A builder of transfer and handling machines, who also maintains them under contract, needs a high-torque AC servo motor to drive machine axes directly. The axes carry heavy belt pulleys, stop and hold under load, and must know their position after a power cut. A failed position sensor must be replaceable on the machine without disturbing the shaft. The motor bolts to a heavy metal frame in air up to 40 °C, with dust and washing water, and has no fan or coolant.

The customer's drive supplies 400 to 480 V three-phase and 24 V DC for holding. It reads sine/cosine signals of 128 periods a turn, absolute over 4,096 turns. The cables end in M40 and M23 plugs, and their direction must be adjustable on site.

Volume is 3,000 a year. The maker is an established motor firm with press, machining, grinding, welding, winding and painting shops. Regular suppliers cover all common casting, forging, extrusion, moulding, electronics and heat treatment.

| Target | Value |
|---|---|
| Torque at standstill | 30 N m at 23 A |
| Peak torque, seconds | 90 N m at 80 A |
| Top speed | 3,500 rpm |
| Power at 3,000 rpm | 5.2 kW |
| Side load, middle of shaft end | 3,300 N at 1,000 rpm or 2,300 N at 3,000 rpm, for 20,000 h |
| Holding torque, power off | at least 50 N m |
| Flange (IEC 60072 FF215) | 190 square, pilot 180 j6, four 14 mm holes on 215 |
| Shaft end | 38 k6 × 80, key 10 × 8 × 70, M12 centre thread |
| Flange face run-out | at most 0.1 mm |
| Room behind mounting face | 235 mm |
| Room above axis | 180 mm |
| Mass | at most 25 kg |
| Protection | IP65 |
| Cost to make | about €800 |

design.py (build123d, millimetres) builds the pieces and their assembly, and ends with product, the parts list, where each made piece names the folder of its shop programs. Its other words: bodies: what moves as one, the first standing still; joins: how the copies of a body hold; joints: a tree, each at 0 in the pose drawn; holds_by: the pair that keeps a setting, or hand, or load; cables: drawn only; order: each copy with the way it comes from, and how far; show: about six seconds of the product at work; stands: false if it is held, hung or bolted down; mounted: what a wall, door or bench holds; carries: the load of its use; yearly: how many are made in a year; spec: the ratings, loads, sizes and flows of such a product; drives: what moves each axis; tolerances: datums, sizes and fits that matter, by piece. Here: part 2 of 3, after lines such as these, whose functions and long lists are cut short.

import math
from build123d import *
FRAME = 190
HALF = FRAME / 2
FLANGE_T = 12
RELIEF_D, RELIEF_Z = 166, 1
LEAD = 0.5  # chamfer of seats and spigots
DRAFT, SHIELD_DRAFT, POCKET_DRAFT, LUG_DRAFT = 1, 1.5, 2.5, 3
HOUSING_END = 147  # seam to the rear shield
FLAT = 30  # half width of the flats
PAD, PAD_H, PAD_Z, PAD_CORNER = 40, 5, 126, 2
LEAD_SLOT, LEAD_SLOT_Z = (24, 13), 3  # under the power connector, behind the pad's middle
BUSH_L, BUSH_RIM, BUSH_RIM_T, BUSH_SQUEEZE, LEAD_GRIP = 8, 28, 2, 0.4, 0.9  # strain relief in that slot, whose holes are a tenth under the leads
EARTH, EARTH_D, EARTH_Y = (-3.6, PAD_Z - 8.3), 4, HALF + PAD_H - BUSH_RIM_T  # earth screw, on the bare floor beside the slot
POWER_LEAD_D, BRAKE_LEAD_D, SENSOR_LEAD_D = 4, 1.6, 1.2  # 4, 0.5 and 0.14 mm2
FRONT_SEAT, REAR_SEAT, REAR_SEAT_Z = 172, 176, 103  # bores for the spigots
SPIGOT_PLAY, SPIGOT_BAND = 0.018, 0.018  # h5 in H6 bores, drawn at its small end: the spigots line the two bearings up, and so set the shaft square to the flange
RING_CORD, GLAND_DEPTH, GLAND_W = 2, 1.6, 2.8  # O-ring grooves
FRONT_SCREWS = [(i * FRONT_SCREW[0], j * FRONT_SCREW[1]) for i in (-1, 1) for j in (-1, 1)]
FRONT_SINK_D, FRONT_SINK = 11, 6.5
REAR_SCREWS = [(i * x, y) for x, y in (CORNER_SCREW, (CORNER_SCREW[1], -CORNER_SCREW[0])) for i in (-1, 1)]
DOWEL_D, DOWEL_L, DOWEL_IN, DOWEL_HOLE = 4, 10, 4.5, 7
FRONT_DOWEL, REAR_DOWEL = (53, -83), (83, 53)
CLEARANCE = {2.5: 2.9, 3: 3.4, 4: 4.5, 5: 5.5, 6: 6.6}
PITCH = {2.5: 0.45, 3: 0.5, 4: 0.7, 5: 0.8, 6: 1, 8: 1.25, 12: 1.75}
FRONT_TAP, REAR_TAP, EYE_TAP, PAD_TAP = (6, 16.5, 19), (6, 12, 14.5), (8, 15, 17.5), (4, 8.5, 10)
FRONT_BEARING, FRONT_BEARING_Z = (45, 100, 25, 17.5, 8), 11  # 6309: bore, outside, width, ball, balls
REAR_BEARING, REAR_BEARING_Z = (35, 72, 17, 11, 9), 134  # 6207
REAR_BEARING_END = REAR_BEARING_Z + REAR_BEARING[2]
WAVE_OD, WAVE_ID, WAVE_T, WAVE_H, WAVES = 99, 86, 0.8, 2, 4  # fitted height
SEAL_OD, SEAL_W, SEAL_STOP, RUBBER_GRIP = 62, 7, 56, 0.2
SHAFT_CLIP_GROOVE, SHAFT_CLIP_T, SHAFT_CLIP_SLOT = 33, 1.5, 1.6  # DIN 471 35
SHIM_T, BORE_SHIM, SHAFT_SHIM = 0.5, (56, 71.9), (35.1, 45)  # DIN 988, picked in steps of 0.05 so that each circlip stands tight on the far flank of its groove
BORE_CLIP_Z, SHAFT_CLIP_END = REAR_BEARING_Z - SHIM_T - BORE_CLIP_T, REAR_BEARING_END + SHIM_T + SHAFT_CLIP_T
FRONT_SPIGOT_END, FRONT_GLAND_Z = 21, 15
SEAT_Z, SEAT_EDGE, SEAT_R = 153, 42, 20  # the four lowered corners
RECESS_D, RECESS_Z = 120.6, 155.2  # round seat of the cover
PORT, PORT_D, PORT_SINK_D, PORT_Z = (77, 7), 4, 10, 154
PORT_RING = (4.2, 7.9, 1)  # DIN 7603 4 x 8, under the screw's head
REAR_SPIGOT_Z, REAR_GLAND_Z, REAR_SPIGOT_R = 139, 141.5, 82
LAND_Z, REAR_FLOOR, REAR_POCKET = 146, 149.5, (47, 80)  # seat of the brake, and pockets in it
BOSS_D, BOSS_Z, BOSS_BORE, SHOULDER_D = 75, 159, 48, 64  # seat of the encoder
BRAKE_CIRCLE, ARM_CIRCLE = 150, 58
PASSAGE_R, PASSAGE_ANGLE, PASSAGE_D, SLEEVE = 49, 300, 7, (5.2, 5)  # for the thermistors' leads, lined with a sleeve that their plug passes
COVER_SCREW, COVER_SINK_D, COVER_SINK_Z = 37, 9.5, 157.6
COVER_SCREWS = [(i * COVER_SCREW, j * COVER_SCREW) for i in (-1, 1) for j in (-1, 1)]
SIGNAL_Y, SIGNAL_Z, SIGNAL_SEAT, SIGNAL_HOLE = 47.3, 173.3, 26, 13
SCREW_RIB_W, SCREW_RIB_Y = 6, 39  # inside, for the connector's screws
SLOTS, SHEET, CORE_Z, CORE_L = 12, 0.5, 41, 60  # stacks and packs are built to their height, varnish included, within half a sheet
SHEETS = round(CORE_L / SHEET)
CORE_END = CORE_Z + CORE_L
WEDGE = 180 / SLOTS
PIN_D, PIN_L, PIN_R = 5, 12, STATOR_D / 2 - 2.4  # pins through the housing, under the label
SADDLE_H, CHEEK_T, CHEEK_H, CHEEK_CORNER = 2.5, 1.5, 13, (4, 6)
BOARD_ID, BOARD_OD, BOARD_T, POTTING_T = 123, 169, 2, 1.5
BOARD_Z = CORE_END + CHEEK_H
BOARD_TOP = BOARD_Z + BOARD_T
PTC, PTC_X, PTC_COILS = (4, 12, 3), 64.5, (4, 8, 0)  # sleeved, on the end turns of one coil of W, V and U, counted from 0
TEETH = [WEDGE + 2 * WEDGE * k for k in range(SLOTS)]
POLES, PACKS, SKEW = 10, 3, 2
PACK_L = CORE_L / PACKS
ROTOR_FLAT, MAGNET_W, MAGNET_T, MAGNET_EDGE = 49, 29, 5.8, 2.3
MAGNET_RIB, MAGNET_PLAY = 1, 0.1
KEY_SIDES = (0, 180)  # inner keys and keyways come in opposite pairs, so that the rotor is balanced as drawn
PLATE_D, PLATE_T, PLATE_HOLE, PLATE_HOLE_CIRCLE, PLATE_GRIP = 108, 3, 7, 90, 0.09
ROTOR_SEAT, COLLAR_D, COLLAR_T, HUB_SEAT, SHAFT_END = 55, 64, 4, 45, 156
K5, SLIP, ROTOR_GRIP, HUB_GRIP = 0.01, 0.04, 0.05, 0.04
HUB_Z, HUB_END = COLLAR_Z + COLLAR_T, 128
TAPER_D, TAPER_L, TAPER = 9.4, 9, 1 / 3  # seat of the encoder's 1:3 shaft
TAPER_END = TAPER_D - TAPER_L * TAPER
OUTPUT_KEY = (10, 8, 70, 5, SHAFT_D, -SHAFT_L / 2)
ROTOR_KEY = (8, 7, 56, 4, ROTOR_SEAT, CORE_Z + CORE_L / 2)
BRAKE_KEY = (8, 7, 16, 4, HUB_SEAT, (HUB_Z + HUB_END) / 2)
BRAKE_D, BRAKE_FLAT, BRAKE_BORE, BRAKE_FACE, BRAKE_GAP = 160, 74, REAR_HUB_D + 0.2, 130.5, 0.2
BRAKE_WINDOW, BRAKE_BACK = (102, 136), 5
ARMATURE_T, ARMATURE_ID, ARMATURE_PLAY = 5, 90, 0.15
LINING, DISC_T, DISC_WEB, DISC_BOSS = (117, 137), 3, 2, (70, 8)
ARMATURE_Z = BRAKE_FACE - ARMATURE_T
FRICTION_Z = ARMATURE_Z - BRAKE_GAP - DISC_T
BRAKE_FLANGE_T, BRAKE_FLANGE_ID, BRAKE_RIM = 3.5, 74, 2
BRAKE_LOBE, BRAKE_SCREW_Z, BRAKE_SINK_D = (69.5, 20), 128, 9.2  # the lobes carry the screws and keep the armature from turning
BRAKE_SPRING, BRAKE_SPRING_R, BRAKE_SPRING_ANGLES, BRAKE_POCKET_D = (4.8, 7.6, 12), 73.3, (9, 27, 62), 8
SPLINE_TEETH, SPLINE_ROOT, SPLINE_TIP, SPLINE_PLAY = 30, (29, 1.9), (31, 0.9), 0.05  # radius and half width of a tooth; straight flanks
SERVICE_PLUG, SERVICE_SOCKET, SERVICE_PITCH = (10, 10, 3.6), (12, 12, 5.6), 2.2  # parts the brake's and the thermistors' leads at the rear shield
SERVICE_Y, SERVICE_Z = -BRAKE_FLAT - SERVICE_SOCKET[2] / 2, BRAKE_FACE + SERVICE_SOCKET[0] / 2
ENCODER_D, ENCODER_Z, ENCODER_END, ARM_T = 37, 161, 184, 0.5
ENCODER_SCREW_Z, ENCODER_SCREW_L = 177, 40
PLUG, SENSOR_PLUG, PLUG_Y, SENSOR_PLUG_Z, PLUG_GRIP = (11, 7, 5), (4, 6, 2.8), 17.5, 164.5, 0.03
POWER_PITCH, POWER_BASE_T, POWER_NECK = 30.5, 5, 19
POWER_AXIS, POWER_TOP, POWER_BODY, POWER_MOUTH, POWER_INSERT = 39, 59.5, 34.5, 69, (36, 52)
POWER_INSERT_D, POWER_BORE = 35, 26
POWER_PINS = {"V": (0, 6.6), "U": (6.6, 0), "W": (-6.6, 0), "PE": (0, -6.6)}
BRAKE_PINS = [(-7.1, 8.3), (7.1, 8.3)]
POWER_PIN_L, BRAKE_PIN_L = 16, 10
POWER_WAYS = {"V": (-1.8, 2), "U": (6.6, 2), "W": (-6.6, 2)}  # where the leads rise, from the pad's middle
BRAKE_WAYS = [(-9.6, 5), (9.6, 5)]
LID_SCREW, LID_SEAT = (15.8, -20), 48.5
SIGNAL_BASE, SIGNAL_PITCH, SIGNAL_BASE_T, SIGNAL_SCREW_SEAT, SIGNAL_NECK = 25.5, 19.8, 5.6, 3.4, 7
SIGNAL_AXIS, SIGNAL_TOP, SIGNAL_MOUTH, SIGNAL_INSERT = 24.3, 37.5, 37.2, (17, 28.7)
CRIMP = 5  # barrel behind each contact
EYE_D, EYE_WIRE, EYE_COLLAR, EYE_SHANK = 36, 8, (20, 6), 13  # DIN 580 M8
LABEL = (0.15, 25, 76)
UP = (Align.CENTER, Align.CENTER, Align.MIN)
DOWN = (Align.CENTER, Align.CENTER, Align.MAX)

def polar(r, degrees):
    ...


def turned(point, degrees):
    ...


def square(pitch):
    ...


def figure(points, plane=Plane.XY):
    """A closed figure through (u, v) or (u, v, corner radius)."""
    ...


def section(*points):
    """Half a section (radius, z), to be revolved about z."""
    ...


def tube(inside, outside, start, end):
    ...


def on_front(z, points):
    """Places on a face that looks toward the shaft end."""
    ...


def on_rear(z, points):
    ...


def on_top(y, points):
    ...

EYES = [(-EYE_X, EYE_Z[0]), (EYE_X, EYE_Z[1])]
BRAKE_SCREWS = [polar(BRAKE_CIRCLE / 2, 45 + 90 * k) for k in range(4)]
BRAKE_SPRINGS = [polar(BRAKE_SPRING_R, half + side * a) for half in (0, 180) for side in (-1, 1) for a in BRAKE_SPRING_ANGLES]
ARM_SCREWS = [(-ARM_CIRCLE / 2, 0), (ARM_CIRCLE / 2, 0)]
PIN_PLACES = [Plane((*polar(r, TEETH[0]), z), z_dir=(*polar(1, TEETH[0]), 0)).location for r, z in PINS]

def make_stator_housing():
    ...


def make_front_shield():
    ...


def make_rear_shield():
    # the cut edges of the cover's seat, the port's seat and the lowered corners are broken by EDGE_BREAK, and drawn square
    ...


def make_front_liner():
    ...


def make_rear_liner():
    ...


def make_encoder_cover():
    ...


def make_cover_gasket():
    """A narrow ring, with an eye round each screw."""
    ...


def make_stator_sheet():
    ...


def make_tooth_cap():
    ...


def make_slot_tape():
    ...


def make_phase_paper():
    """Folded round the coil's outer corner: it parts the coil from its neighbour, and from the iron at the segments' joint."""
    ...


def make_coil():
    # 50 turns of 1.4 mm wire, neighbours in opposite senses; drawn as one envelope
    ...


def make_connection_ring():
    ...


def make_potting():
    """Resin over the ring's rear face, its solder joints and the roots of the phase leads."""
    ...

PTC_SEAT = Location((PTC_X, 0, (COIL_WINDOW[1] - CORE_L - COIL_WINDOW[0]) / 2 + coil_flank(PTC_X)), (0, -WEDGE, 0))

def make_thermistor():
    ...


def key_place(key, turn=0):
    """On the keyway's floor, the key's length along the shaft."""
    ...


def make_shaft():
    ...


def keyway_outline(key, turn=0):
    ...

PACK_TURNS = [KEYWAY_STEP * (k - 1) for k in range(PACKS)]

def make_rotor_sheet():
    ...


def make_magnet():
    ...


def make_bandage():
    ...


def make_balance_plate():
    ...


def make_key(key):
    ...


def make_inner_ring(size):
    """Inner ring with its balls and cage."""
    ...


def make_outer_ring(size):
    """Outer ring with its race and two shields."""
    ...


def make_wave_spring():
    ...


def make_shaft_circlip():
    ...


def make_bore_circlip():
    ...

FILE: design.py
def make_shaft_seal():
    """Its back lies at z = 0, with the dust lip; the sprung lip is at the open side, and grease fills the room between the two."""
    r, out, w = FRONT_BEARING[0] / 2, (SEAL_OD + RUBBER_GRIP) / 2, SEAL_W
    with BuildPart() as seal:
        revolve(section((out - 0.6, 0), (out, 0.7), (out, w - 0.7), (out - 0.6, w), (out - 2, w), (out - 2.4, 2), (r + 2.2, 2), (r + 2, w - 3.4), (r + 3, w - 2.8),
                        (r + 3, w - 1.4), (r + 2, w - 0.4), (r + 1.5, w - 0.4), (r - RUBBER_GRIP, w - 2), (r + 1.4, 1.8), (r - RUBBER_GRIP / 2, 0.4), (r + 0.3, 0), (r + 1.5, 0.6), (r + 2.2, 0)), Axis.Z)
    return seal.part


def make_ring(inside, outside, thick):
    """Shim, washer, flat seal or sleeve."""
    with BuildPart() as ring:
        revolve(tube(inside, outside, 0, thick), Axis.Z)
    return ring.part


def make_o_ring(bore, cord):
    with BuildPart() as ring:
        Torus((bore + cord) / 2, cord / 2)
    return ring.part


# ================================================================ brake, drawn released
def brake_outline(inset=0):
    """Round, with a flat on top for the phase leads and one below for the service socket."""
    with BuildSketch() as flat:
        Circle(BRAKE_D / 2 - inset)
        Rectangle(BRAKE_D, 2 * (BRAKE_FLAT - inset), mode=Mode.INTERSECT)
    return flat.sketch


def brake_room(play=0):
    """The room inside the flange's rim and its four lobes."""
    with BuildSketch() as flat:
        add(brake_outline(BRAKE_RIM + play))
        with PolarLocations(BRAKE_LOBE[0] + BRAKE_LOBE[1] / 2, 4, start_angle=45):
            RectangleRounded(BRAKE_LOBE[1] + 2 * play, BRAKE_LOBE[1] + 2 * play, 2 + play, mode=Mode.SUBTRACT)
    return flat.sketch


def spline_outline(play=0):
    flank = [(r + 4 * play, half + 3 * play) for r, half in (SPLINE_ROOT, SPLINE_TIP)]
    tooth = [(r, -half) for r, half in flank] + flank[::-1]
    return [turned(p, 360 / SPLINE_TEETH * k) for k in range(SPLINE_TEETH) for p in tooth]


def make_brake_cup():
    with BuildPart() as cup:
        extrude(Plane.XY.offset(BRAKE_FACE) * brake_outline(), amount=LAND_Z - BRAKE_FACE)
        revolve(tube(*BRAKE_WINDOW, BRAKE_FACE, LAND_Z - BRAKE_BACK), Axis.Z, mode=Mode.SUBTRACT)
        with Locations(on_front(BRAKE_FACE, [(0, 0)])):
            Hole(BRAKE_BORE / 2)
        with Locations(on_front(BRAKE_FACE, BRAKE_SCREWS)):
            Hole(CLEARANCE[5] / 2)
        with Locations(on_front(BRAKE_FACE, BRAKE_SPRINGS)):
            Cylinder(BRAKE_POCKET_D / 2, BRAKE_SPRING[2], align=DOWN, mode=Mode.SUBTRACT)
        with Locations((5, -BRAKE_FLAT, SERVICE_Z + SERVICE_PITCH)):  # for the coil's leads
            Box(6, 14, 2 * SERVICE_PITCH, mode=Mode.SUBTRACT)
    return cup.part


def make_brake_coil():
    with BuildPart() as coil:
        revolve(tube(*BRAKE_WINDOW, BRAKE_FACE + BRAKE_GAP, LAND_Z - BRAKE_BACK), Axis.Z)
    return coil.part


def make_brake_armature():
    with BuildPart() as armature:
        with BuildSketch(Plane.XY.offset(ARMATURE_Z)):
            add(brake_room(ARMATURE_PLAY))
            Circle(ARMATURE_ID / 2, mode=Mode.SUBTRACT)
        extrude(amount=ARMATURE_T)
    return armature.part


def make_brake_flange():
    """The second friction face, with a rim that seats on the cup."""
    front = FRICTION_Z - BRAKE_FLANGE_T
    with BuildPart() as flange:
        extrude(Plane.XY.offset(front) * brake_outline(), amount=BRAKE_FACE - front)
        extrude(Plane.XY.offset(FRICTION_Z) * brake_room(), amount=BRAKE_FACE - FRICTION_Z, mode=Mode.SUBTRACT)
        with Locations(on_front(front, [(0, 0)])):
            Hole(BRAKE_FLANGE_ID / 2)
        with Locations(on_front(front, BRAKE_SCREWS)):
            Hole(CLEARANCE[5] / 2)
        with BuildSketch(Plane.XY.offset(front)):
            with PolarLocations((BRAKE_CIRCLE + BRAKE_SINK_D) / 2, 4, start_angle=45):
                SlotCenterToCenter(BRAKE_SINK_D, BRAKE_SINK_D)
        extrude(amount=BRAKE_SCREW_Z - front, mode=Mode.SUBTRACT)
    return flange.part


def make_brake_disc():
    """A steel web with a toothed boss, and a lining on both faces."""
    rear = ARMATURE_Z - BRAKE_GAP / 2
    web = rear - (DISC_T - DISC_WEB) / 2
    with BuildPart() as disc:
        revolve(tube(*LINING, rear - DISC_T, rear), Axis.Z)
        revolve(tube(0, LINING[0], web - DISC_WEB, web), Axis.Z)
        revolve(tube(0, DISC_BOSS[0], web - DISC_BOSS[1], web), Axis.Z)
        extrude(figure(spline_outline(SPLINE_PLAY), Plane.XY.offset(HUB_Z)), amount=HUB_END - HUB_Z, dir=(0, 0, 1), mode=Mode.SUBTRACT)
    return disc.part


def make_brake_hub():
    """Its teeth run out to the rear, to find their way into the disc."""
    bore, root, tip = HUB_SEAT / 2, SPLINE_ROOT[0], SPLINE_TIP[0] + LEAD
    with BuildPart() as hub:
        extrude(figure(spline_outline(), Plane.XY.offset(HUB_Z)), amount=HUB_END - HUB_Z, dir=(0, 0, 1))
        revolve(section((bore + LEAD, HUB_Z), (tip, HUB_Z), (tip, HUB_END - 3), (root - LEAD, HUB_END), (bore, HUB_END), (bore, HUB_Z + LEAD)), Axis.Z, mode=Mode.INTERSECT)
        for turn in KEY_SIDES:
            extrude(figure(keyway_outline(BRAKE_KEY, turn), Plane.XY.offset(HUB_Z)), amount=HUB_END - HUB_Z, dir=(0, 0, 1), mode=Mode.SUBTRACT)
    return hub.part


SERVICE_PLACE = Plane((0, SERVICE_Y, SERVICE_Z), x_dir=(0, 0, 1), z_dir=(-1, 0, 0)).location
SERVICE_PLUG_AT = SERVICE_SOCKET[1] / 2


def make_service_socket():
    plug = make_plug(SERVICE_PLUG, PLUG_GRIP)
    with BuildPart() as socket:
        Box(SERVICE_SOCKET[0], SERVICE_SOCKET[2], SERVICE_SOCKET[1], align=UP)
        with Locations((0, 0, SERVICE_PLUG_AT)):
            add(plug, mode=Mode.SUBTRACT)
    return socket.part


# ================================================================ encoder
ENCODER_SHAFT_D, ENCODER_ROOM, DISC_Z, ENCODER_BOARD_Z = 12, 33, 169, 172
PLUG_PLACE = on_top(PLUG_Y, [(0, SIGNAL_Z)])[0]
SENSOR_PLUG_PLACE = Rot(0, 0, PASSAGE_ANGLE - 90) * on_top(PLUG_Y, [(0, SENSOR_PLUG_Z)])[0]


def make_encoder_body():
    r = ENCODER_D / 2
    with BuildPart() as body:
        revolve(section((ENCODER_SHAFT_D / 2 + SLIP, ENCODER_Z), (r, ENCODER_Z), (r, ENCODER_END, 1), (4, ENCODER_END), (4, ENCODER_END - 1.5),
                        (ENCODER_ROOM / 2, ENCODER_END - 1.5), (ENCODER_ROOM / 2, DISC_Z - 1), (ENCODER_SHAFT_D / 2 + SLIP, DISC_Z - 1)), Axis.Z)
        tip, knee = ARM_CIRCLE / 2 + 5, r + 4
        for side in (-1, 1):  # spring arms
            arm = [(r - 2, DISC_Z - 3), (knee, DISC_Z - 3), (knee, BOSS_Z + ARM_T), (tip, BOSS_Z + ARM_T), (tip, BOSS_Z), (knee - ARM_T, BOSS_Z), (knee - ARM_T, DISC_Z - 3 - ARM_T), (r - 2, DISC_Z - 3 - ARM_T)]
            extrude(figure([(side * x, z) for x, z in arm], Plane.XZ), amount=7, both=True)
        with Locations(on_rear(BOSS_Z + ARM_T, ARM_SCREWS)):
            Hole(CLEARANCE[3] / 2, ARM_T)
        for place, size in ((PLUG_PLACE, PLUG), (SENSOR_PLUG_PLACE, SENSOR_PLUG)):  # keyed sockets
            socket = make_plug(size, PLUG_GRIP)
            with Locations(place * Pos(0, 0, -LEAD)):
                Box(size[0] + 2, size[2] + 2, size[1] - 2, align=UP)
            with Locations(place):
                add(socket, mode=Mode.SUBTRACT)
    return body.part


def make_encoder_shaft():
    r, bore = ENCODER_SHAFT_D / 2, CLEARANCE[4] / 2
    with BuildPart() as shaft:
        revolve(section((bore, SHAFT_END - TAPER_L), (TAPER_END / 2, SHAFT_END - TAPER_L), (TAPER_D / 2 + TAPER, SHAFT_END + 2), (r + 2, SHAFT_END + 2), (r + 2, ENCODER_Z - 0.1), (r, ENCODER_Z - 0.1),
                        (r, DISC_Z - 0.9), (r + 2, DISC_Z - 0.9), (r + 2, DISC_Z), (ENCODER_ROOM / 2 - 1.5, DISC_Z), (ENCODER_ROOM / 2 - 1.5, DISC_Z + 1), (r - 1, DISC_Z + 1),
                        (r - 1, ENCODER_SCREW_Z), (bore, ENCODER_SCREW_Z)), Axis.Z)
    return shaft.part


def make_encoder_board():
    with BuildPart() as board:
        revolve(tube(ENCODER_SHAFT_D, ENCODER_ROOM, ENCODER_BOARD_Z, ENCODER_BOARD_Z + 1.2), Axis.Z)
        with Locations((0, 0, ENCODER_BOARD_Z + 1.2)):
            with PolarLocations(11, 3, start_angle=30):
                Box(6, 7, 1.2, align=UP)
    return board.part


def make_plug(size, less=0):
    with BuildPart() as plug:
        Box(size[0] - less, size[2] - less, size[1], align=UP)
        chamfer(plug.edges().filter_by(Axis.Z).group_by(Axis.Y)[0], 1)
    return plug.part


# ================================================================ connectors
def barrel_plane(height):
    """z along a connector's barrel, y up."""
    return Plane((0, 0, height), x_dir=(1, 0, 0), z_dir=(0, -1, 0))


def make_power_base():
    r = PAD / 2
    with BuildPart() as base:
        revolve(section((0, POWER_BASE_T), (r - 0.2, POWER_BASE_T), (r - 0.2, POWER_NECK - 0.4), (r - 0.6, POWER_NECK - 0.4), (r - 0.6, POWER_NECK), (r, POWER_NECK),
                        (r, POWER_NECK + 2), (r - 1, POWER_NECK + 3), (0, POWER_NECK + 3)), Axis.Z)
        with Locations([(x, y, POWER_BASE_T) for x, y in square(POWER_PITCH)]):
            Cylinder(4.4, POWER_NECK, align=UP, mode=Mode.SUBTRACT)
        with BuildSketch():
            RectangleRounded(PAD, PAD, 1)
            with Locations(square(POWER_PITCH)):
                Circle(CLEARANCE[4] / 2, mode=Mode.SUBTRACT)
        extrude(amount=POWER_BASE_T)
        Cylinder(POWER_BORE / 2, POWER_AXIS, align=UP, mode=Mode.SUBTRACT)
        revolve(tube(29.6, 33.8, 0, 1.2), Axis.Z, mode=Mode.SUBTRACT)
    return base.part


def make_strain_relief():
    """A rubber bush that grips each of the five leads; the connector's base squeezes its rim, which leaves the earth screw free."""
    front = LEAD_SLOT[1] / 2 - LEAD_SLOT_Z + RUBBER_GRIP
    with BuildPart() as bush:
        with BuildSketch(Plane.XY.offset(-BUSH_RIM_T)):
            Circle((BUSH_RIM - RUBBER_GRIP) / 2)
            with Locations((0, front + BUSH_RIM / 2)):
                Rectangle(BUSH_RIM, BUSH_RIM, mode=Mode.SUBTRACT)
        extrude(amount=BUSH_RIM_T + BUSH_SQUEEZE)
        with BuildSketch(Plane.XY.offset(-BUSH_RIM_T)):
            with Locations((0, -LEAD_SLOT_Z)):
                SlotOverall(LEAD_SLOT[0] + RUBBER_GRIP, LEAD_SLOT[1] + RUBBER_GRIP)
        extrude(amount=BUSH_RIM_T - BUSH_L)
        chamfer(bush.faces().sort_by(Axis.Z)[0].edges(), LEAD)
        for ways, d in ((POWER_WAYS.values(), POWER_LEAD_D), (BRAKE_WAYS, BRAKE_LEAD_D)):
            with Locations([(x, -z) for x, z in ways]):
                Hole(LEAD_GRIP * d / 2)
    return bush.part


def make_power_elbow():
    r, foot, mouth = POWER_BODY / 2, POWER_NECK + 3, POWER_MOUTH
    barrel = barrel_plane(POWER_AXIS)
    axis, head = Axis(barrel.origin, barrel.z_dir), make_torx_screw(3, 1, 5.4, 1.8, 2.8)
    with BuildPart() as elbow:
        with BuildSketch(Plane.XY.offset(foot)):
            RectangleRounded(POWER_BODY, POWER_BODY, r - 3)
            with Locations((0, -r)):
                Trapezoid(POWER_BODY - 8, 26, 70, rotation=180)
        extrude(amount=POWER_TOP - foot)
        chamfer(elbow.faces().sort_by(Axis.Z)[-1].edges(), 0.8)
        with BuildSketch(barrel):  # the lid's flat sides and shoulders, which run forward to its screws
            high = POWER_TOP - POWER_AXIS
            Polygon((-r, 0), (r, 0), (r, high - 2.5), (r - 6, high), (6 - r, high), (-r, high - 2.5), align=None)
        extrude(amount=-LID_SCREW[1])
        # M40 x 1.5 coupling thread in front of a sealing rib
        revolve(barrel.location * section((0, 4), (r - 2, 4), (20, 19), (21.2, 31), (21.2, 50, 0.5), (19.6, 50), (19.6, 51.2), (20.8, 51.2), (20.8, 53), (19.2, 53), (19.2, 54.5), (20, 55),
                                          (20, mouth - 4), (19.2, mouth - 3), (19.2, mouth, 0.5), (0, mouth)), axis)
        Cylinder(PAD / 2 + 0.3, foot, align=UP, mode=Mode.SUBTRACT)
        with BuildSketch(barrel.offset(55)):  # flats for the quick lock
            with Locations((-24.2, 0), (24.2, 0)):
                Rectangle(10, 20)
        extrude(amount=mouth, mode=Mode.SUBTRACT)
        revolve(barrel.location * section((0, 27), (14, 27), (14, POWER_INSERT[0]), (POWER_INSERT_D / 2, POWER_INSERT[0]), (POWER_INSERT_D / 2, mouth), (0, mouth)), axis, mode=Mode.SUBTRACT)
        with BuildSketch(barrel):
            RectangleRounded(21, 25, 4)
        extrude(amount=28, mode=Mode.SUBTRACT)
        Cylinder(POWER_BORE / 2, POWER_AXIS + 12.5, align=UP, mode=Mode.SUBTRACT)
        with Locations((0, r + 4, POWER_TOP - 2)):  # notch to lift the lid by
            Cylinder(6.5, 2, align=UP, mode=Mode.SUBTRACT)
        with Locations([(side * LID_SCREW[0], LID_SCREW[1], LID_SEAT) for side in (-1, 1)]):  # the lid's two screws, on their bosses
            Cylinder(3.6, POWER_TOP - LID_SEAT + 1, align=UP, mode=Mode.SUBTRACT)
            Cylinder(3.2, 6, align=DOWN)
            add(head)
    return elbow.part


def make_insert(d, span, cavities):
    with BuildPart() as insert:
        revolve(tube(0, d, *span), Axis.Z)
        for points, hole, mouth in cavities:
            with Locations(on_rear(span[1], points)):
                CounterBoreHole(hole / 2, mouth / 2, 0.6, span[1] - span[0])
    return insert.part


def make_power_insert():
    with BuildPart() as insert:
        add(make_insert(POWER_INSERT_D, POWER_INSERT, [(list(POWER_PINS.values()), 3.6, 6), (BRAKE_PINS, 2, 3.8)]))
        with BuildSketch(Plane.XY.offset(POWER_INSERT[1])):  # sleeve with the plug's keyways
            Circle(POWER_INSERT_D / 2)
            Circle(POWER_INSERT_D / 2 - 1.6, mode=Mode.SUBTRACT)
            with Locations([Location((*polar(POWER_INSERT_D / 2 - 2, a), 0), (0, 0, a)) for a in (55, -22, -92, -140, 125)]):
                Rectangle(3, 4, mode=Mode.SUBTRACT)
        extrude(amount=POWER_MOUTH - 2 - POWER_INSERT[1])
    return insert.part


def make_contact(d, span, proud):
    """A turned pin with its crimp barrel behind the insert."""
    with BuildPart() as pin:
        revolve(section((0, span[0] - CRIMP), (d / 2, span[0] - CRIMP), (d / 2, span[1] + proud, d / 4), (0, span[1] + proud)), Axis.Z)
    return pin.part


SIGNAL_CAVITIES = [polar(5.6, 90 - 40 * k) for k in range(6)] + [polar(2.2, a) for a in (150, 270, 30)] + [polar(5.6, 130 + 40 * k) for k in range(3)]
SIGNAL_PINS = SIGNAL_CAVITIES[:8]


def make_signal_base():
    with BuildPart() as base:
        with BuildSketch():
            RectangleRounded(SIGNAL_BASE, SIGNAL_BASE, 2)
        extrude(amount=SIGNAL_BASE_T)
        fillet(base.faces().sort_by(Axis.Z)[-1].edges(), 0.6)
        Cylinder(10.8, SIGNAL_NECK, align=UP)
        with Locations([(x, y, SIGNAL_SCREW_SEAT) for x, y in square(SIGNAL_PITCH)]):
            Cylinder(3.3, SIGNAL_NECK, align=UP, mode=Mode.SUBTRACT)
            Hole(CLEARANCE[2.5] / 2, SIGNAL_SCREW_SEAT)
        Cylinder(SIGNAL_HOLE / 2 + 1, SIGNAL_NECK, align=UP, mode=Mode.SUBTRACT)
        revolve(tube(16.6, 20.8, 0, 1.2), Axis.Z, mode=Mode.SUBTRACT)
    return base.part


def make_signal_elbow():
    mouth, barrel, head = SIGNAL_MOUTH, barrel_plane(SIGNAL_AXIS), make_torx_screw(2, 1, 3.6, 1.2, 1.8)
    with BuildPart() as elbow:
        with BuildSketch(Plane.XY.offset(SIGNAL_NECK)):
            RectangleRounded(SIGNAL_BASE + 0.5, SIGNAL_BASE - 1, 11)  # round enough to swing past the rear shield
        extrude(amount=SIGNAL_TOP - SIGNAL_NECK)
        fillet(elbow.faces().sort_by(Axis.Z)[-1].edges(), 2)
        fillet(elbow.faces().sort_by(Axis.Z)[0].edges(), 3.5)
        # M23 x 1 coupling thread in front of a sealing rib
        revolve(barrel.location * section((0, 2), (11.5, 2), (12.9, 14), (12.9, 18.5, 0.5), (11.4, 18.5), (11.4, 21), (12.2, 21), (12.2, 22.5), (10.8, 22.5), (10.8, 24), (11.5, 24.5),
                                          (11.5, mouth - 4), (10.7, mouth - 3), (10.7, mouth, 0.4), (0, mouth)), Axis(barrel.origin, barrel.z_dir))
        with BuildSketch(barrel.offset(24.5)):
            with Locations((-15.8, 0), (15.8, 0)):
                Rectangle(10, 14)
        extrude(amount=mouth, mode=Mode.SUBTRACT)
        revolve(barrel.location * section((0, 0), (7.4, 0), (7.4, SIGNAL_INSERT[0]), (9.2, SIGNAL_INSERT[0]), (9.2, mouth), (0, mouth)), Axis(barrel.origin, barrel.z_dir), mode=Mode.SUBTRACT)
        Cylinder(SIGNAL_HOLE / 2 + 1, SIGNAL_AXIS + 8, align=UP, mode=Mode.SUBTRACT)
        with Locations((0, -mouth, SIGNAL_AXIS + 9.6)):  # key notch
            Box(2, 4, 1.6, mode=Mode.SUBTRACT)
        with Locations([(side * 7.5, 7.5, SIGNAL_TOP - 1.2) for side in (-1, 1)]):  # the lid's two screws, sunk
            Cylinder(2.4, 2, align=UP, mode=Mode.SUBTRACT)
            add(head)
        extrude(figure([(-3.5, -4), (3.5, -4), (0, -13)], Plane.XY.offset(SIGNAL_TOP - 0.4)), amount=1, dir=(0, 0, 1), mode=Mode.SUBTRACT)  # arrow to line the plug up
    return elbow.part


# ================================================================ fasteners
def make_eye_bolt():
    with BuildPart() as eye:
        Cylinder(EYE_TAP[0] / 2, EYE_SHANK, align=DOWN)
        chamfer(eye.faces().sort_by(Axis.Z)[0].edges(), 0.75)
        revolve(section((0, 0), (EYE_COLLAR[0] / 2, 0), (EYE_COLLAR[0] / 2, EYE_COLLAR[1], 0.6), (0, EYE_COLLAR[1])), Axis.Z)
        with Locations(Location((0, 0, EYE_D / 2 + 0.1), (90, 0, -90))):
            Torus((EYE_D - EYE_WIRE) / 2, EYE_WIRE / 2)
    return eye.part


def make_torx_screw(d, length, head, high, socket):
    with BuildPart() as screw:
        revolve(section((0, -length), (0.4 * d, -length), (d / 2, 0.1 * d - length), (d / 2, 0), (head / 2, 0), (head / 2, high, 0.45 * high), (0, high)), Axis.Z)
        with BuildSketch(Plane.XY.offset(high)):
            Circle(socket / 2)
            with PolarLocations(0.54 * socket, 6):
                Circle(0.18 * socket, mode=Mode.SUBTRACT)
        extrude(amount=-0.6 * high, mode=Mode.SUBTRACT)
    return screw.part


def make_cap_screw(d, length):
    """ISO 4762."""
    head, key = {3: (5.5, 2.5), 4: (7, 3), 5: (8.5, 4), 6: (10, 5)}[d]
    with BuildPart() as screw:
        revolve(section((0, -length), (0.4 * d, -length), (d / 2, 0.1 * d - length), (d / 2, 0), (head / 2, 0), (head / 2, 0.9 * d), (0.45 * head, d), (0, d)), Axis.Z)
        with BuildSketch(Plane.XY.offset(d)):
            RegularPolygon(key / 2, 6, major_radius=False)
        extrude(amount=-0.55 * d, mode=Mode.SUBTRACT)
    return screw.part


def make_dowel(d, length):
    with BuildPart() as pin:
        Cylinder(d / 2, length, align=UP)
        chamfer(pin.edges().filter_by(GeomType.CIRCLE), 0.1 * d)
    return pin.part


LUG_T, LUG_RING, LUG_REACH, LUG_TUBE, LUG_H, EARTH_WASHER = 1, 8, 7.2, 4.8, 9, (4.1, 7.6, 0.9)


def make_earth_lug():
    """A ring whose crimp barrel is bent upright."""
    with BuildPart() as lug:
        with BuildSketch():
            Circle(LUG_RING / 2)
            Rectangle(LUG_REACH, LUG_TUBE - 0.4, align=(Align.MIN, Align.CENTER))
            Circle(EARTH_D / 2 + 0.15, mode=Mode.SUBTRACT)
        extrude(amount=LUG_T)
        with Locations((LUG_REACH, 0, 0)):
            Cylinder(LUG_TUBE / 2, LUG_H, align=UP)
        with Locations((LUG_REACH, 0, LUG_H)):
            Hole(1.55, LUG_H - 2 * LUG_T)
    return lug.part


def make_rating_label():
    with BuildPart() as label:
        Box(*LABEL, align=(Align.MIN, Align.MIN, Align.CENTER))
        fillet(label.edges().filter_by(Axis.X), 2)
    return label.part


# ================================================================ assembly
MOTOR = Location((0, 0, HALF), (90, 0, 0))
POWER = Location((0, -PAD_Z, FRAME + PAD_H))
SIGNAL = Location((0, -SIGNAL_Z, HALF + SIGNAL_Y))
POWER_BARREL = POWER * barrel_plane(POWER_AXIS).location
SIGNAL_BARREL = SIGNAL * barrel_plane(SIGNAL_AXIS).location


def at(z, turn=0, x=0, y=0):
    return MOTOR * Location((x, y, z), (0, 0, turn))


def world(x, y, z):
    return [round(x, 2), round(-z, 2), round(HALF + y, 2)]


if __name__ == "__main__":
    stator_sheet, rotor_sheet, tooth_cap, coil, magnet = make_stator_sheet(), make_rotor_sheet(), make_tooth_cap(), make_coil(), make_magnet()
    plate, eye, tape, paper, thermistor = make_balance_plate(), make_eye_bolt(), make_slot_tape(), make_phase_paper(), make_thermistor()
    dowel, stator_pin, rotor_key, brake_key, brake_spring = make_dowel(DOWEL_D, DOWEL_L), make_dowel(PIN_D, PIN_L), make_key(ROTOR_KEY), make_key(BRAKE_KEY), make_ring(*BRAKE_SPRING)
    corner_screw, cover_screw = make_torx_screw(6, 16, 12.8, 2.4, 5.6), make_torx_screw(4, 8, 7.6, 2.4, 3.6)
    power_screw, signal_screw = make_torx_screw(4, 12, 7.6, 3, 3.9), make_torx_screw(2.5, 8, 4.8, 2, 2.4)
    front_screw, brake_screw, arm_screw = make_cap_screw(6, 20), make_cap_screw(5, 25), make_cap_screw(3, 6)
    power_pin, small_pin, signal_pin = make_contact(3.6, POWER_INSERT, POWER_PIN_L), make_contact(2, POWER_INSERT, BRAKE_PIN_L), make_contact(1, SIGNAL_INSERT, 5.8)
    assembly = Compound(children=[
        MOTOR * make_stator_housing(),  # Stator housing-1
        MOTOR * make_front_shield(),  # Front shield-1
        MOTOR * make_rear_shield(),  # Rear shield-1
        at(FRONT_BEARING_Z - WAVE_H) * make_front_liner(),  # Front liner-1
        at(REAR_BEARING_END) * Rot(180, 0, 0) * make_rear_liner(),  # Rear liner-1
        MOTOR * make_encoder_cover(),  # Encoder cover-1
        at(RECESS_Z) * make_cover_gasket(),  # Cover gasket-1
        *[stator_sheet.moved(at(CORE_Z + k * SHEET, a)) for a in TEETH for k in range(SHEETS)],  # Stator sheet
        *[at(CORE_Z + CORE_L / 2, a) * Rot(flip, 0, 0) * tape for a in TEETH for flip in (0, 180)],  # Slot tape
        *[place * tooth_cap for a in TEETH for place in (at(CORE_Z, a) * Rot(180, 0, 0), at(CORE_END, a))],  # Tooth cap
        *[at(CORE_Z + CORE_L / 2, a) * coil for a in TEETH],  # Coil
        *[at(CORE_Z + CORE_L / 2, a) * Rot(flip, 0, 0) * paper for a in TEETH for flip in (0, 180)],  # Phase paper
        *[at(CORE_END, TEETH[j]) * PTC_SEAT * thermistor for j in PTC_COILS],  # Thermistor
        at(BOARD_Z) * make_connection_ring(),  # Connection ring-1
        at(BOARD_TOP) * make_potting(),  # Ring potting-1
        *[MOTOR * place * stator_pin for place in PIN_PLACES],  # Stator pin
        at(RECESS_Z - SLEEVE[1], 0, *polar(PASSAGE_R, PASSAGE_ANGLE)) * make_ring(SLEEVE[0], PASSAGE_D + RUBBER_GRIP, SLEEVE[1]),  # Lead sleeve-1
        MOTOR * make_shaft(),  # Shaft-1
        *[rotor_sheet.moved(at(CORE_Z + k * SHEET, PACK_TURNS[k * PACKS // SHEETS])) for k in range(SHEETS)],  # Rotor sheet
        *[at(CORE_Z + p * PACK_L + MAGNET_PLAY, turn + 360 / POLES * k) * Pos(0, ROTOR_FLAT) * magnet for p, turn in enumerate(PACK_TURNS) for k in range(POLES)],  # Magnet
        at(CORE_Z) * make_bandage(),  # Bandage-1
        *[at(z) * plate for z in (CORE_Z - PLATE_T, CORE_END)],  # Balance plate
        MOTOR * key_place(OUTPUT_KEY) * make_key(OUTPUT_KEY),  # Output key-1
        *[MOTOR * key_place(ROTOR_KEY, turn) * rotor_key for turn in KEY_SIDES],  # Rotor key
        *[MOTOR * key_place(BRAKE_KEY, turn) * brake_key for turn in KEY_SIDES],  # Brake key
        at(FRONT_BEARING_Z) * make_inner_ring(FRONT_BEARING),  # Front bearing inner ring-1
        at(FRONT_BEARING_Z) * make_outer_ring(FRONT_BEARING),  # Front bearing outer ring-1
        at(REAR_BEARING_Z) * make_inner_ring(REAR_BEARING),  # Rear bearing inner ring-1
        at(REAR_BEARING_Z) * make_outer_ring(REAR_BEARING),  # Rear bearing outer ring-1
        at(FRONT_BEARING_Z - WAVE_H) * make_wave_spring(),  # Wave spring-1
        at(REAR_BEARING_Z - SHIM_T) * make_ring(*BORE_SHIM, SHIM_T),  # Bore shim-1
        at(BORE_CLIP_Z) * make_bore_circlip(),  # Bore circlip-1
        at(REAR_BEARING_END) * make_ring(*SHAFT_SHIM, SHIM_T),  # Shaft shim-1
        at(SHAFT_CLIP_END - SHAFT_CLIP_T) * make_shaft_circlip(),  # Shaft circlip-1
        at(RELIEF_Z + SEAL_W) * Rot(180, 0, 0) * make_shaft_seal(),  # Shaft seal-1
        at(FRONT_GLAND_Z + GLAND_W / 2) * make_o_ring(FRONT_SEAT - 2 * RING_CORD, RING_CORD),  # Front O-ring-1
        at(REAR_GLAND_Z + GLAND_W / 2) * make_o_ring(REAR_SEAT - 2 * RING_CORD, RING_CORD),  # Rear O-ring-1
        MOTOR * make_brake_cup(),  # Brake cup-1
        MOTOR * make_brake_coil(),  # Brake coil-1
        *[at(BRAKE_FACE, 0, *p) * brake_spring for p in BRAKE_SPRINGS],  # Brake spring
        MOTOR * make_brake_armature(),  # Brake armature-1
        MOTOR * make_brake_disc(),  # Brake disc-1
        MOTOR * make_brake_flange(),  # Brake flange-1
        MOTOR * make_brake_hub(),  # Brake hub-1
        MOTOR * SERVICE_PLACE * make_service_socket(),  # Service socket-1
        MOTOR * SERVICE_PLACE * Pos(0, 0, SERVICE_PLUG_AT) * make_plug(SERVICE_PLUG),  # Service plug-1
        MOTOR * make_encoder_body(),  # Encoder body-1
        MOTOR * make_encoder_board(),  # Encoder board-1
        MOTOR * make_encoder_shaft(),  # Encoder shaft-1
        MOTOR * PLUG_PLACE * make_plug(PLUG),  # Encoder plug-1
        MOTOR * SENSOR_PLUG_PLACE * make_plug(SENSOR_PLUG),  # Thermistor plug-1
        POWER * make_strain_relief(),  # Strain relief-1
        POWER * make_power_base(),  # Power connector base-1
        POWER * make_power_elbow(),  # Power connector elbow-1
        POWER_BARREL * make_power_insert(),  # Power insert-1
        *[POWER_BARREL * Pos(*p) * power_pin for p in POWER_PINS.values()],  # Power pin
        *[POWER_BARREL * Pos(*p) * small_pin for p in BRAKE_PINS],  # Brake pin
        POWER * Pos(0, 0, 0.6) * make_o_ring(30, 1.5),  # Power O-ring-1
        SIGNAL * make_signal_base(),  # Signal connector base-1
        SIGNAL * make_signal_elbow(),  # Signal connector elbow-1
        SIGNAL_BARREL * make_insert(18.4, SIGNAL_INSERT, [(SIGNAL_CAVITIES, 1, 1.8)]),  # Signal insert-1
        *[SIGNAL_BARREL * Pos(*p) * signal_pin for p in SIGNAL_PINS],  # Signal pin
        SIGNAL * Pos(0, 0, 0.6) * make_o_ring(17, 1.5),  # Signal O-ring-1
        *[MOTOR * place * Rot(0, 0, turn) * eye for place, turn in zip(on_top(HALF, EYES), (90, 0))],  # Lifting eye

        *[MOTOR * place * corner_screw for place in on_rear(SEAT_Z, REAR_SCREWS)],  # Corner screw
        *[MOTOR * place * front_screw for place in on_front(FRONT_SINK, FRONT_SCREWS)],  # Front screw
        *[MOTOR * place * cover_screw for place in on_rear(COVER_SINK_Z, COVER_SCREWS)],  # Cover screw
        *[POWER * Pos(x, y, POWER_BASE_T) * power_screw for x, y in square(POWER_PITCH)],  # Power screw
        *[SIGNAL * Pos(x, y, SIGNAL_SCREW_SEAT) * signal_screw for x, y in square(SIGNAL_PITCH)],  # Signal screw
        *[MOTOR * place * brake_screw for place in on_front(BRAKE_SCREW_Z, BRAKE_SCREWS)],  # Brake screw
        *[MOTOR * place * arm_screw for place in on_rear(BOSS_Z + ARM_T, ARM_SCREWS)],  # Arm screw
        at(ENCODER_SCREW_Z) * make_cap_screw(4, ENCODER_SCREW_L),  # Encoder screw-1
        at(PORT_Z, 0, *PORT) * make_ring(*PORT_RING),  # Port seal-1
        at(PORT_Z + PORT_RING[2], 0, *PORT) * make_torx_screw(PORT_D, 8, 6.8, 2.4, 3),  # Port screw-1
        MOTOR * on_top(EARTH_Y, [EARTH])[0] * make_earth_lug(),  # Earth lug-1
        MOTOR * on_top(EARTH_Y + LUG_T, [EARTH])[0] * make_ring(*EARTH_WASHER),  # Earth washer-1
        MOTOR * on_top(EARTH_Y + LUG_T + EARTH_WASHER[2], [EARTH])[0] * make_cap_screw(EARTH_D, 10),  # Earth screw-1
        *[at(z, 0, *p) * dowel for z, p in ((FLANGE_T - DOWEL_IN, FRONT_DOWEL), (HOUSING_END + DOWEL_IN - DOWEL_L, REAR_DOWEL))],  # Dowel
        at(CORE_Z + CORE_L / 2, DRAFT, HALF) * Pos(0, FLAT - LABEL[1] - LEAD) * make_rating_label(),  # Rating label-1
    ])


def copies(name, count, first=1):
    return [f"{name}-{k}" for k in range(first, first + count)]


def bought(name, material, finish, grams=None, **more):
    return {"bought": name, "material": material, "finish": finish, **({"grams": grams} if grams else {}), **more}


def made(folder, material, finish):
    return {"folder": folder, "material": material, "finish": finish}


def screw(name, d, length):
    return bought(name, "steel 8.8", "zinc steel", threads=[{"male": True, "d": d, "pitch": PITCH[d], "from": [0, 0, 0], "to": [0, 0, -length]}])


def spigot_fits(seat, gland):
    """The lands on both sides of the O-ring's groove."""
    return [{"at": [0, (seat - SPIGOT_PLAY) / 2, z], "size": [round(SPIGOT_PLAY - SPIGOT_BAND, 3), SPIGOT_PLAY]} for z in (gland - 1, gland + GLAND_W + 1)]


def shaft_fit(d, z, limits):
    return {"at": [(d + K5) / 2, 0, z], "size": [round(limit - K5, 3) for limit in limits]}


def put(names, way=None, travel=40, **more):
    return {"put": [names] if isinstance(names, str) else names, **({"from": way, "travel": travel} if way else {}), **more}


FRONT, REAR, TOP, BELOW = [0, 1, 0], [0, -1, 0], [0, 0, 1], [0, 0, -1]
BLACK = "#2b2b2c paint"
GREASE = "high-temperature polyurea ester grease, -40 to 180 C"
BEARING_6309, BEARING_6207 = f"deep groove ball bearing 6309-2Z C3, 45 x 100 x 25, {GREASE}", f"deep groove ball bearing 6207-2Z C3, 35 x 72 x 17, {GREASE}"
BRAKE = "spring-applied holding brake 60 N m, 24 V 25 W, closed flat type 160 x 27, air gap 0.2, 12 springs 7.6 x 1.4 of free length 16"
SERVICE = "keyed and latching wire-to-wire connector, 4 ways, 3 A, 150 C"
ENCODER = "multiturn sin/cos encoder 37 mm, 128 periods, 4096 turns, 7 to 12 V 60 mA, thermistor input, taper shaft 1:3"
M40 = "M40 angled swivel power connector, 4 + 2 contacts, 630 V 75 A, IP67"
M23 = "M23 angled swivel signal connector, 12 ways, 160 V 7 A, IP67"
STACKS = [copies("Stator sheet", SHEETS, 1 + j * SHEETS) for j in range(SLOTS)]
ROTOR_STACK = copies("Rotor sheet", SHEETS)
PER_PACK = SHEETS // PACKS
ROTOR_PACKS = [ROTOR_STACK[p * PER_PACK:(p + 1) * PER_PACK] for p in range(PACKS)]
POWER_HEAD = ["Power connector elbow-1", "Power insert-1", *copies("Power pin", 4), *copies("Brake pin", 2)]
SIGNAL_HEAD = ["Signal connector elbow-1", "Signal insert-1", *copies("Signal pin", 8)]
BRAKE_UNIT = ["Brake cup-1", "Brake coil-1", *copies("Brake spring", len(BRAKE_SPRINGS)), "Brake armature-1", "Brake disc-1", "Brake flange-1"]
INNER_KEYS = [*copies("Rotor key", 2), *copies("Brake key", 2)]


def stack_steps(sheets):
    return [put(sheets[0]), *[put(sheet, REAR, 2) for sheet in sheets[1:]]]


def segment_steps(j):
    """Sheets are stacked and bonded, taped, capped from both ends, wound, and wrapped in phase paper."""
    return [*stack_steps(STACKS[j]), *[put(f"Slot tape-{2 * j + 1 + k}", way(*polar(1, TEETH[j] + turn), 0), 20) for k, turn in enumerate((110, -110))],
            put(f"Tooth cap-{2 * j + 1}", FRONT), put(f"Tooth cap-{2 * j + 2}", REAR), put(f"Coil-{j + 1}", in_place="wound"),
            *[put(f"Phase paper-{2 * j + 1 + k}", way(*polar(1, TEETH[j] + turn), 0), 20) for k, turn in enumerate((90, -90))]]


def way(x, y, z):
    return [x, -z, y]


def cable(d, colour, *points):
    """Points as (x, y, z) on the motor, each with its direction and, in a connector's elbow, that body."""
    return {"d": d, "finish": f"{colour} plastic", "through": [[(*body, "frame")[0], world(*p), way(*v)] for p, v, *body in points]}


PIN_WAY = way(*polar(1, TEETH[0]), 0)
ALONG, RISING = (0, 0, 1), (0, 1, 0)
POWER_Y = HALF + PAD_H + POWER_AXIS
CRIMP_Z = PAD_Z + POWER_INSERT[0] - CRIMP


def to_contact(x, z, pin, bend):
    """Round the elbow and into a contact's crimp barrel."""
    y = POWER_Y + pin[1]
    return [((x, y - bend, z), RISING, "power elbow"), ((x, y, z + bend), ALONG, "power elbow"), ((pin[0], y, CRIMP_Z), ALONG, "power elbow")]


def through_bush(place, pin, bend):
    x, z = place[0], PAD_Z + place[1]
    return [((x, HALF + PAD_H - BUSH_L, z), RISING), ((x, HALF + PAD_H, z), RISING), *to_contact(x, z, pin, bend)]


def backward(points):
    return [(p, tuple(-c for c in v), *body) for p, v, *body in points[::-1]]


def round_axis(r, angle, z):
    """A point of a lead that runs round the shaft."""
    return (*polar(r, angle), z), (*polar(1, angle + 90), 0)


def phase_lead(pad, pin, colour):
    return cable(POWER_LEAD_D, colour, ((*pad, BOARD_TOP), ALONG), *through_bush(POWER_WAYS[pin], POWER_PINS[pin], 14))


def earth_lead():
    x, z = EARTH[0] + LUG_REACH, EARTH[1]
    return cable(POWER_LEAD_D, "yellow", ((x, EARTH_Y + LUG_H, z), RISING), *to_contact(POWER_WAYS["V"][0] + POWER_LEAD_D + 0.2, z, POWER_PINS["PE"], 14))


def service_z(pole):
    return SERVICE_Z + (pole - 1.5) * SERVICE_PITCH


def service_loop(pole):
    """Half round the closed brake to the service plug, slack enough for the shield to stand 50 off while that is plugged in."""
    r, z = (BRAKE_D + REAR_SEAT) / 4 + 1, service_z(pole)
    return [*[round_axis(r, angle, z - ahead) for angle, ahead in ((140, 9), (170, 12), (200, 9), (230, 5))], ((-SERVICE_PLUG_AT - SERVICE_PLUG[1], SERVICE_Y, z), (1, 0, 0))]


def brake_leads(pole, place, pin, colour):
    """From the service plug to its contact, and from the socket to the coil."""
    x, z, low, bend, left = place[0], PAD_Z + place[1], HALF - 12 - 1.5 * (pole - 2), 5, (-1, 0, 0)
    down = [*backward(through_bush(place, pin, 8)), ((x, low + bend, z), (0, -1, 0)), ((x - bend, low, z), left), round_axis(low + 1, 115, service_z(pole) - 7)]
    return [cable(BRAKE_LEAD_D, colour, *down, *service_loop(pole)),
            cable(BRAKE_LEAD_D, colour, ((0, SERVICE_Y, service_z(pole)), (1, 0, 0)), ((bend, SERVICE_Y + bend, service_z(pole)), RISING), ((bend, -BRAKE_WINDOW[1] / 2, service_z(pole)), RISING))]


def sensor_end(j, side):
    x, _, z = (PTC_SEAT * Pos(0, 0, PTC[2] / 2)).position
    return (*turned((x, side * PTC[1] / 2), TEETH[j]), CORE_END + z), (*polar(1, TEETH[j] + 90), 0)


def winding_leads():
    """The three thermistors in series, once round the end turns under the ring; both ends leave past the ring's rim for the service plug."""
    slot, bend, level, rim = TEETH[PTC_COILS[0]] - WEDGE, 4, CORE_END + CHEEK_H - 2.5, (BOARD_OD + REAR_SEAT) / 4

    def run(j):
        return [sensor_end(j, 1), *[round_axis(PTC_X, TEETH[j] + 2 * WEDGE * k, level) for k in range(1, SLOTS // 3)]]

    def leave(side):
        def place(r, z, aside=0):
            return (*turned((r, side * SENSOR_LEAD_D * 2 / 3 + aside), slot), z)

        outward, pole = (*polar(1, slot), 0), (1 - side) // 2
        return [(place(PTC_X, level, side * bend), (*polar(-side, slot + 90), 0)), (place(PTC_X + bend, level), outward), (place(rim - bend, level), outward), (place(rim, level + bend), ALONG),
                (place(rim, service_z(pole) - 15), ALONG), round_axis(rim, slot + 4, service_z(pole) - 9), *service_loop(pole)]

    first, last = PTC_COILS[0], PTC_COILS[-1]
    return [cable(SENSOR_LEAD_D, "white", *points) for points in (
        [*backward([sensor_end(first, -1)]), *leave(1)], *[[*run(a), sensor_end(b, -1)] for a, b in zip(PTC_COILS, PTC_COILS[1:])], [*run(last), *leave(-1)])]


def sensor_lead(pole):
    """From the service socket, in a pocket behind the brake and through the rear shield, to its plug on the encoder."""
    def place(r, z):
        return (*turned((r, 1 - 2 * pole), PASSAGE_ANGLE), z)

    inward, behind, bend, x = (*polar(-1, PASSAGE_ANGLE), 0), (LAND_Z + REAR_FLOOR) / 2, 4, 14 - 2 * pole
    return cable(SENSOR_LEAD_D, "white", ((0, SERVICE_Y, service_z(pole)), (1, 0, 0)), ((x - bend, SERVICE_Y, service_z(pole)), (1, 0, 0)), ((x, SERVICE_Y, service_z(pole) + bend), ALONG),
                 ((x, SERVICE_Y, behind - bend), ALONG), ((x, SERVICE_Y + bend, behind), RISING), ((place(PASSAGE_R, 0)[0], place(PASSAGE_R, 0)[1] - bend, behind), RISING),
                 (place(PASSAGE_R, behind + bend), ALONG), (place(PASSAGE_R, SENSOR_PLUG_Z - bend), ALONG), (place(PASSAGE_R - bend, SENSOR_PLUG_Z), inward),
                 (place(PLUG_Y + SENSOR_PLUG[1], SENSOR_PLUG_Z), inward))


def signal_lead():
    """Once round the encoder, so that the cover lifts off far enough to reach the plug."""
    top, bend, loop, axis = PLUG_Y + PLUG[1], 11, 33, SIGNAL_Y + SIGNAL_AXIS
    turn = [((0, top), RISING), ((-bend, top + bend), (-1, 0, 0)), ((-loop, 0), (0, -1, 0)), ((0, -loop), (1, 0, 0)), ((loop, 0), RISING),
            ((bend, SCREW_RIB_Y - bend), (-1, 0, 0)), ((0, SCREW_RIB_Y), RISING)]
    return cable(3.6, "grey", *[((*p, SIGNAL_Z), v) for p, v in turn], ((0, axis - bend, SIGNAL_Z), RISING, "signal elbow"),
                 ((0, axis, SIGNAL_Z + SIGNAL_INSERT[0] - CRIMP), ALONG, "signal elbow"))


product = {
    "name": "AC servo motor, frame 190, with holding brake and multiturn encoder",
    "yearly": 3000,
    "pieces": {
        "Stator housing": made("stator_housing", "aluminium A356", BLACK),
        "Front shield": made("front_shield", "aluminium A356", BLACK),
        "Rear shield": made("rear_shield", "aluminium A356", BLACK),
        "Front liner": made("front_liner", "steel C45", "bright steel"),
        "Rear liner": made("rear_liner", "steel C45", "bright steel"),
        "Encoder cover": made("encoder_cover", "aluminium A380", BLACK),
        "Cover gasket": made("cover_gasket", "rubber FKM", "#5a2e18 rubber"),
        "Strain relief": made("strain_relief", "rubber FKM", "black rubber"),
        "Stator sheet": made("stator_sheet", "electrical steel M400-50A", "steel"),
        "Tooth cap": made("tooth_cap", "PPS-GF40", "#e6e0cc plastic"),
        "Connection ring": made("connection_ring", "FR4", "green plastic"),
        "Shaft": made("shaft", "steel C45", "bright steel"),
        "Rotor sheet": made("rotor_sheet", "electrical steel M400-50A", "steel"),
        "Balance plate": made("balance_plate", "aluminium 6061-T6", "aluminium"),
        "Coil": bought("enamelled copper wire 1.4 mm, class H, wound to a motor coil of 50 turns", "copper", "copper", 131),
        "Slot tape": bought("self-adhesive polyimide tape 10 x 0.1, class H", "polyimide", "#c88a1e plastic", 0.05),
        "Phase paper": bought("aramid insulating paper 0.25, class H, creased strip 70 x 22", "aramid paper", "#efe6c4 plastic", 0.4),
        "Ring potting": bought("two-part epoxy potting resin, class H", "epoxy resin", "#b8741a plastic", 24),
        "Lead sleeve": bought("silicone sleeving 5.2 x 7.2, cut to 5", "silicone", "white rubber", 0.1),
        "Thermistor": bought("PTC thermistor 155 C for windings, one of a DIN 44082 triplet, sensor and leads with reinforced insulation for 600 V, 8 kV impulse", "ceramic", "blue plastic", 0.5),
        "Magnet": bought("sintered NdFeB magnet N42UH, loaf 29 x 5.8 x 19.8, nickel plated", "NdFeB", "nickel", 20),
        "Bandage": bought("glass banding tape with epoxy resin, 0.4 thick", "glass fibre", "#d8d2a8 plastic", 15),
        "Output key": bought("parallel key DIN6885 A 10 x 8 x 70, steel C45", "steel C45", "bright steel"),
        "Rotor key": bought("parallel key DIN6885 A 8 x 7 x 56, steel C45", "steel C45", "bright steel"),
        "Brake key": bought("parallel key DIN6885 A 8 x 7 x 16, steel C45", "steel C45", "bright steel"),
        "Bore shim": bought("shim ring 56 x 72 x 0.5, steel, DIN 988", "steel", "bright steel"),
        "Shaft shim": bought("shim ring 35 x 45 x 0.5, steel, DIN 988", "steel", "bright steel"),
        "Front bearing inner ring": bought(BEARING_6309, "bearing steel 100Cr6", "bright steel", 430),
        "Front bearing outer ring": bought(BEARING_6309, "bearing steel 100Cr6", "bright steel", 420),
        "Rear bearing inner ring": bought(BEARING_6207, "bearing steel 100Cr6", "bright steel", 150),
        "Rear bearing outer ring": bought(BEARING_6207, "bearing steel 100Cr6", "bright steel", 140),
        "Wave spring": bought("wave spring washer for bearing 6309, 99 x 86 x 0.8, 4 waves, free height 4.5, 265 N at 2", "spring steel", "bright steel", 12),
        "Bore circlip": bought("bore circlip DIN 472 72 x 2.5, groove 75 x 2.65", "spring steel", "blackened spring steel", 20, flexible=True),
        "Shaft circlip": bought("shaft circlip DIN 471 35 x 1.5, groove 33 x 1.6", "spring steel", "blackened spring steel", 4, flexible=True),
        "Shaft seal": bought("rotary shaft seal 45 x 62 x 7, type AS, FKM, stainless spring, greased between its lips", "rubber FKM", "#5a2e18 rubber", 20),
        "Front O-ring": bought("ORING 168x2", "rubber FKM", "black rubber"),
        "Rear O-ring": bought("ORING 172x2", "rubber FKM", "black rubber"),
        "Power O-ring": bought("ORING 30x1.5", "rubber FKM", "black rubber"),
        "Signal O-ring": bought("ORING 17x1.5", "rubber FKM", "black rubber"),
        "Brake cup": bought(BRAKE, "steel", "zinc steel", 1050),
        "Brake coil": bought(BRAKE, "copper", "copper", 380),
        "Brake spring": bought(BRAKE, "spring steel", "bright steel", 1.6),
        "Brake armature": bought(BRAKE, "steel", "bright steel", 460),
        "Brake disc": bought(BRAKE, "steel", "#4a4038 plastic", 230),
        "Brake flange": bought(BRAKE, "stainless steel 304", "stainless steel", 510),
        "Brake hub": bought("toothed hub of the holding brake, 30 teeth, bore 45 with two keyways", "steel", "blackened steel", 185),
        "Service socket": bought(SERVICE + ", socket", "PA6-GF30 V0", "white plastic", 1),
        "Service plug": bought(SERVICE + ", plug", "PA6-GF30 V0", "white plastic", 0.6),
        "Encoder body": bought(ENCODER, "aluminium", "aluminium", 40),
        "Encoder board": bought(ENCODER, "FR4", "green plastic", 5),
        "Encoder shaft": bought(ENCODER, "stainless steel", "bright steel", 25),
        "Encoder plug": bought("keyed wire-to-board plug, 8 ways, 1 A", "PA6", "white plastic", 0.5),
        "Thermistor plug": bought("keyed wire-to-board plug, 2 ways, 1 A", "PA6", "white plastic", 0.1),
        "Power connector base": bought(M40, "zinc", "zinc", 110),
        "Power connector elbow": bought(M40, "zinc", "zinc", 230),
        "Power insert": bought(M40, "PA6-GF30 V0", "#69696b plastic", 20),
        "Power pin": bought(M40, "copper alloy", "copper", 3),
        "Brake pin": bought(M40, "copper alloy", "nickel", 0.6),
        "Signal connector base": bought(M23, "zinc", "zinc", 18),
        "Signal connector elbow": bought(M23, "zinc", "zinc", 70),
        "Signal insert": bought(M23, "PA6-GF30 V0", "#343436 plastic", 4),
        "Signal pin": bought(M23, "copper alloy", "copper", 0.2),
        "Lifting eye": {**screw("eye bolt DIN580 M8, 140 kg, steel C15E, zinc-plated", 8, EYE_SHANK), "material": "forged steel C15E"},
        "Corner screw": screw("low head Torx screw M6 x 16, T30", 6, 16),
        "Cover screw": screw("Torx screw M4 x 8", 4, 8),
        "Power screw": screw("Torx pan head screw M4 x 12", 4, 12),
        "Signal screw": screw("Torx pan head screw M2.5 x 8", 2.5, 8),
        "Port screw": screw("Torx screw M4 x 8, small head", PORT_D, 8),
        "Port seal": bought("flat sealing ring DIN 7603 4 x 8 x 1, vulcanised fibre, for M4", "vulcanised fibre", "black plastic", 0.05),
        "Front screw": {"bought": "ISO4762 M6x20", "finish": "zinc steel"},
        "Brake screw": {"bought": "ISO4762 M5x25"},
        "Arm screw": {"bought": "ISO4762 M3x6"},
        "Encoder screw": {"bought": "ISO4762 M4x40"},
        "Earth screw": {"bought": "ISO4762 M4x10", "finish": "zinc steel"},
        "Earth washer": bought("spring lock washer M4, DIN 127 B, 4.1 x 7.6 x 0.9", "zinc steel", "zinc steel", 0.2),
        "Earth lug": bought("bare ring terminal 4 mm2, M4, angled 90 degrees", "copper, tinned", "tin", 1.5),
        "Dowel": {"bought": "ISO2338 4x10"},
        "Stator pin": {"bought": "ISO2338 5x12"},
        "Rating label": bought("self-adhesive polyester rating label 76 x 25", "PET", "#c8c8c8 plastic", 0.4),
    },
    "bodies": {
        "frame": ["Stator housing-1"],
        "rotor": ["Shaft-1", *ROTOR_STACK, *copies("Magnet", PACKS * POLES), "Bandage-1", *copies("Balance plate", 2), "Output key-1", *INNER_KEYS,
                  "Front bearing inner ring-1", "Rear bearing inner ring-1", "Shaft shim-1", "Shaft circlip-1", "Brake hub-1", "Brake disc-1", "Encoder shaft-1", "Encoder screw-1"],
        "power elbow": POWER_HEAD,
        "signal elbow": SIGNAL_HEAD,
    },
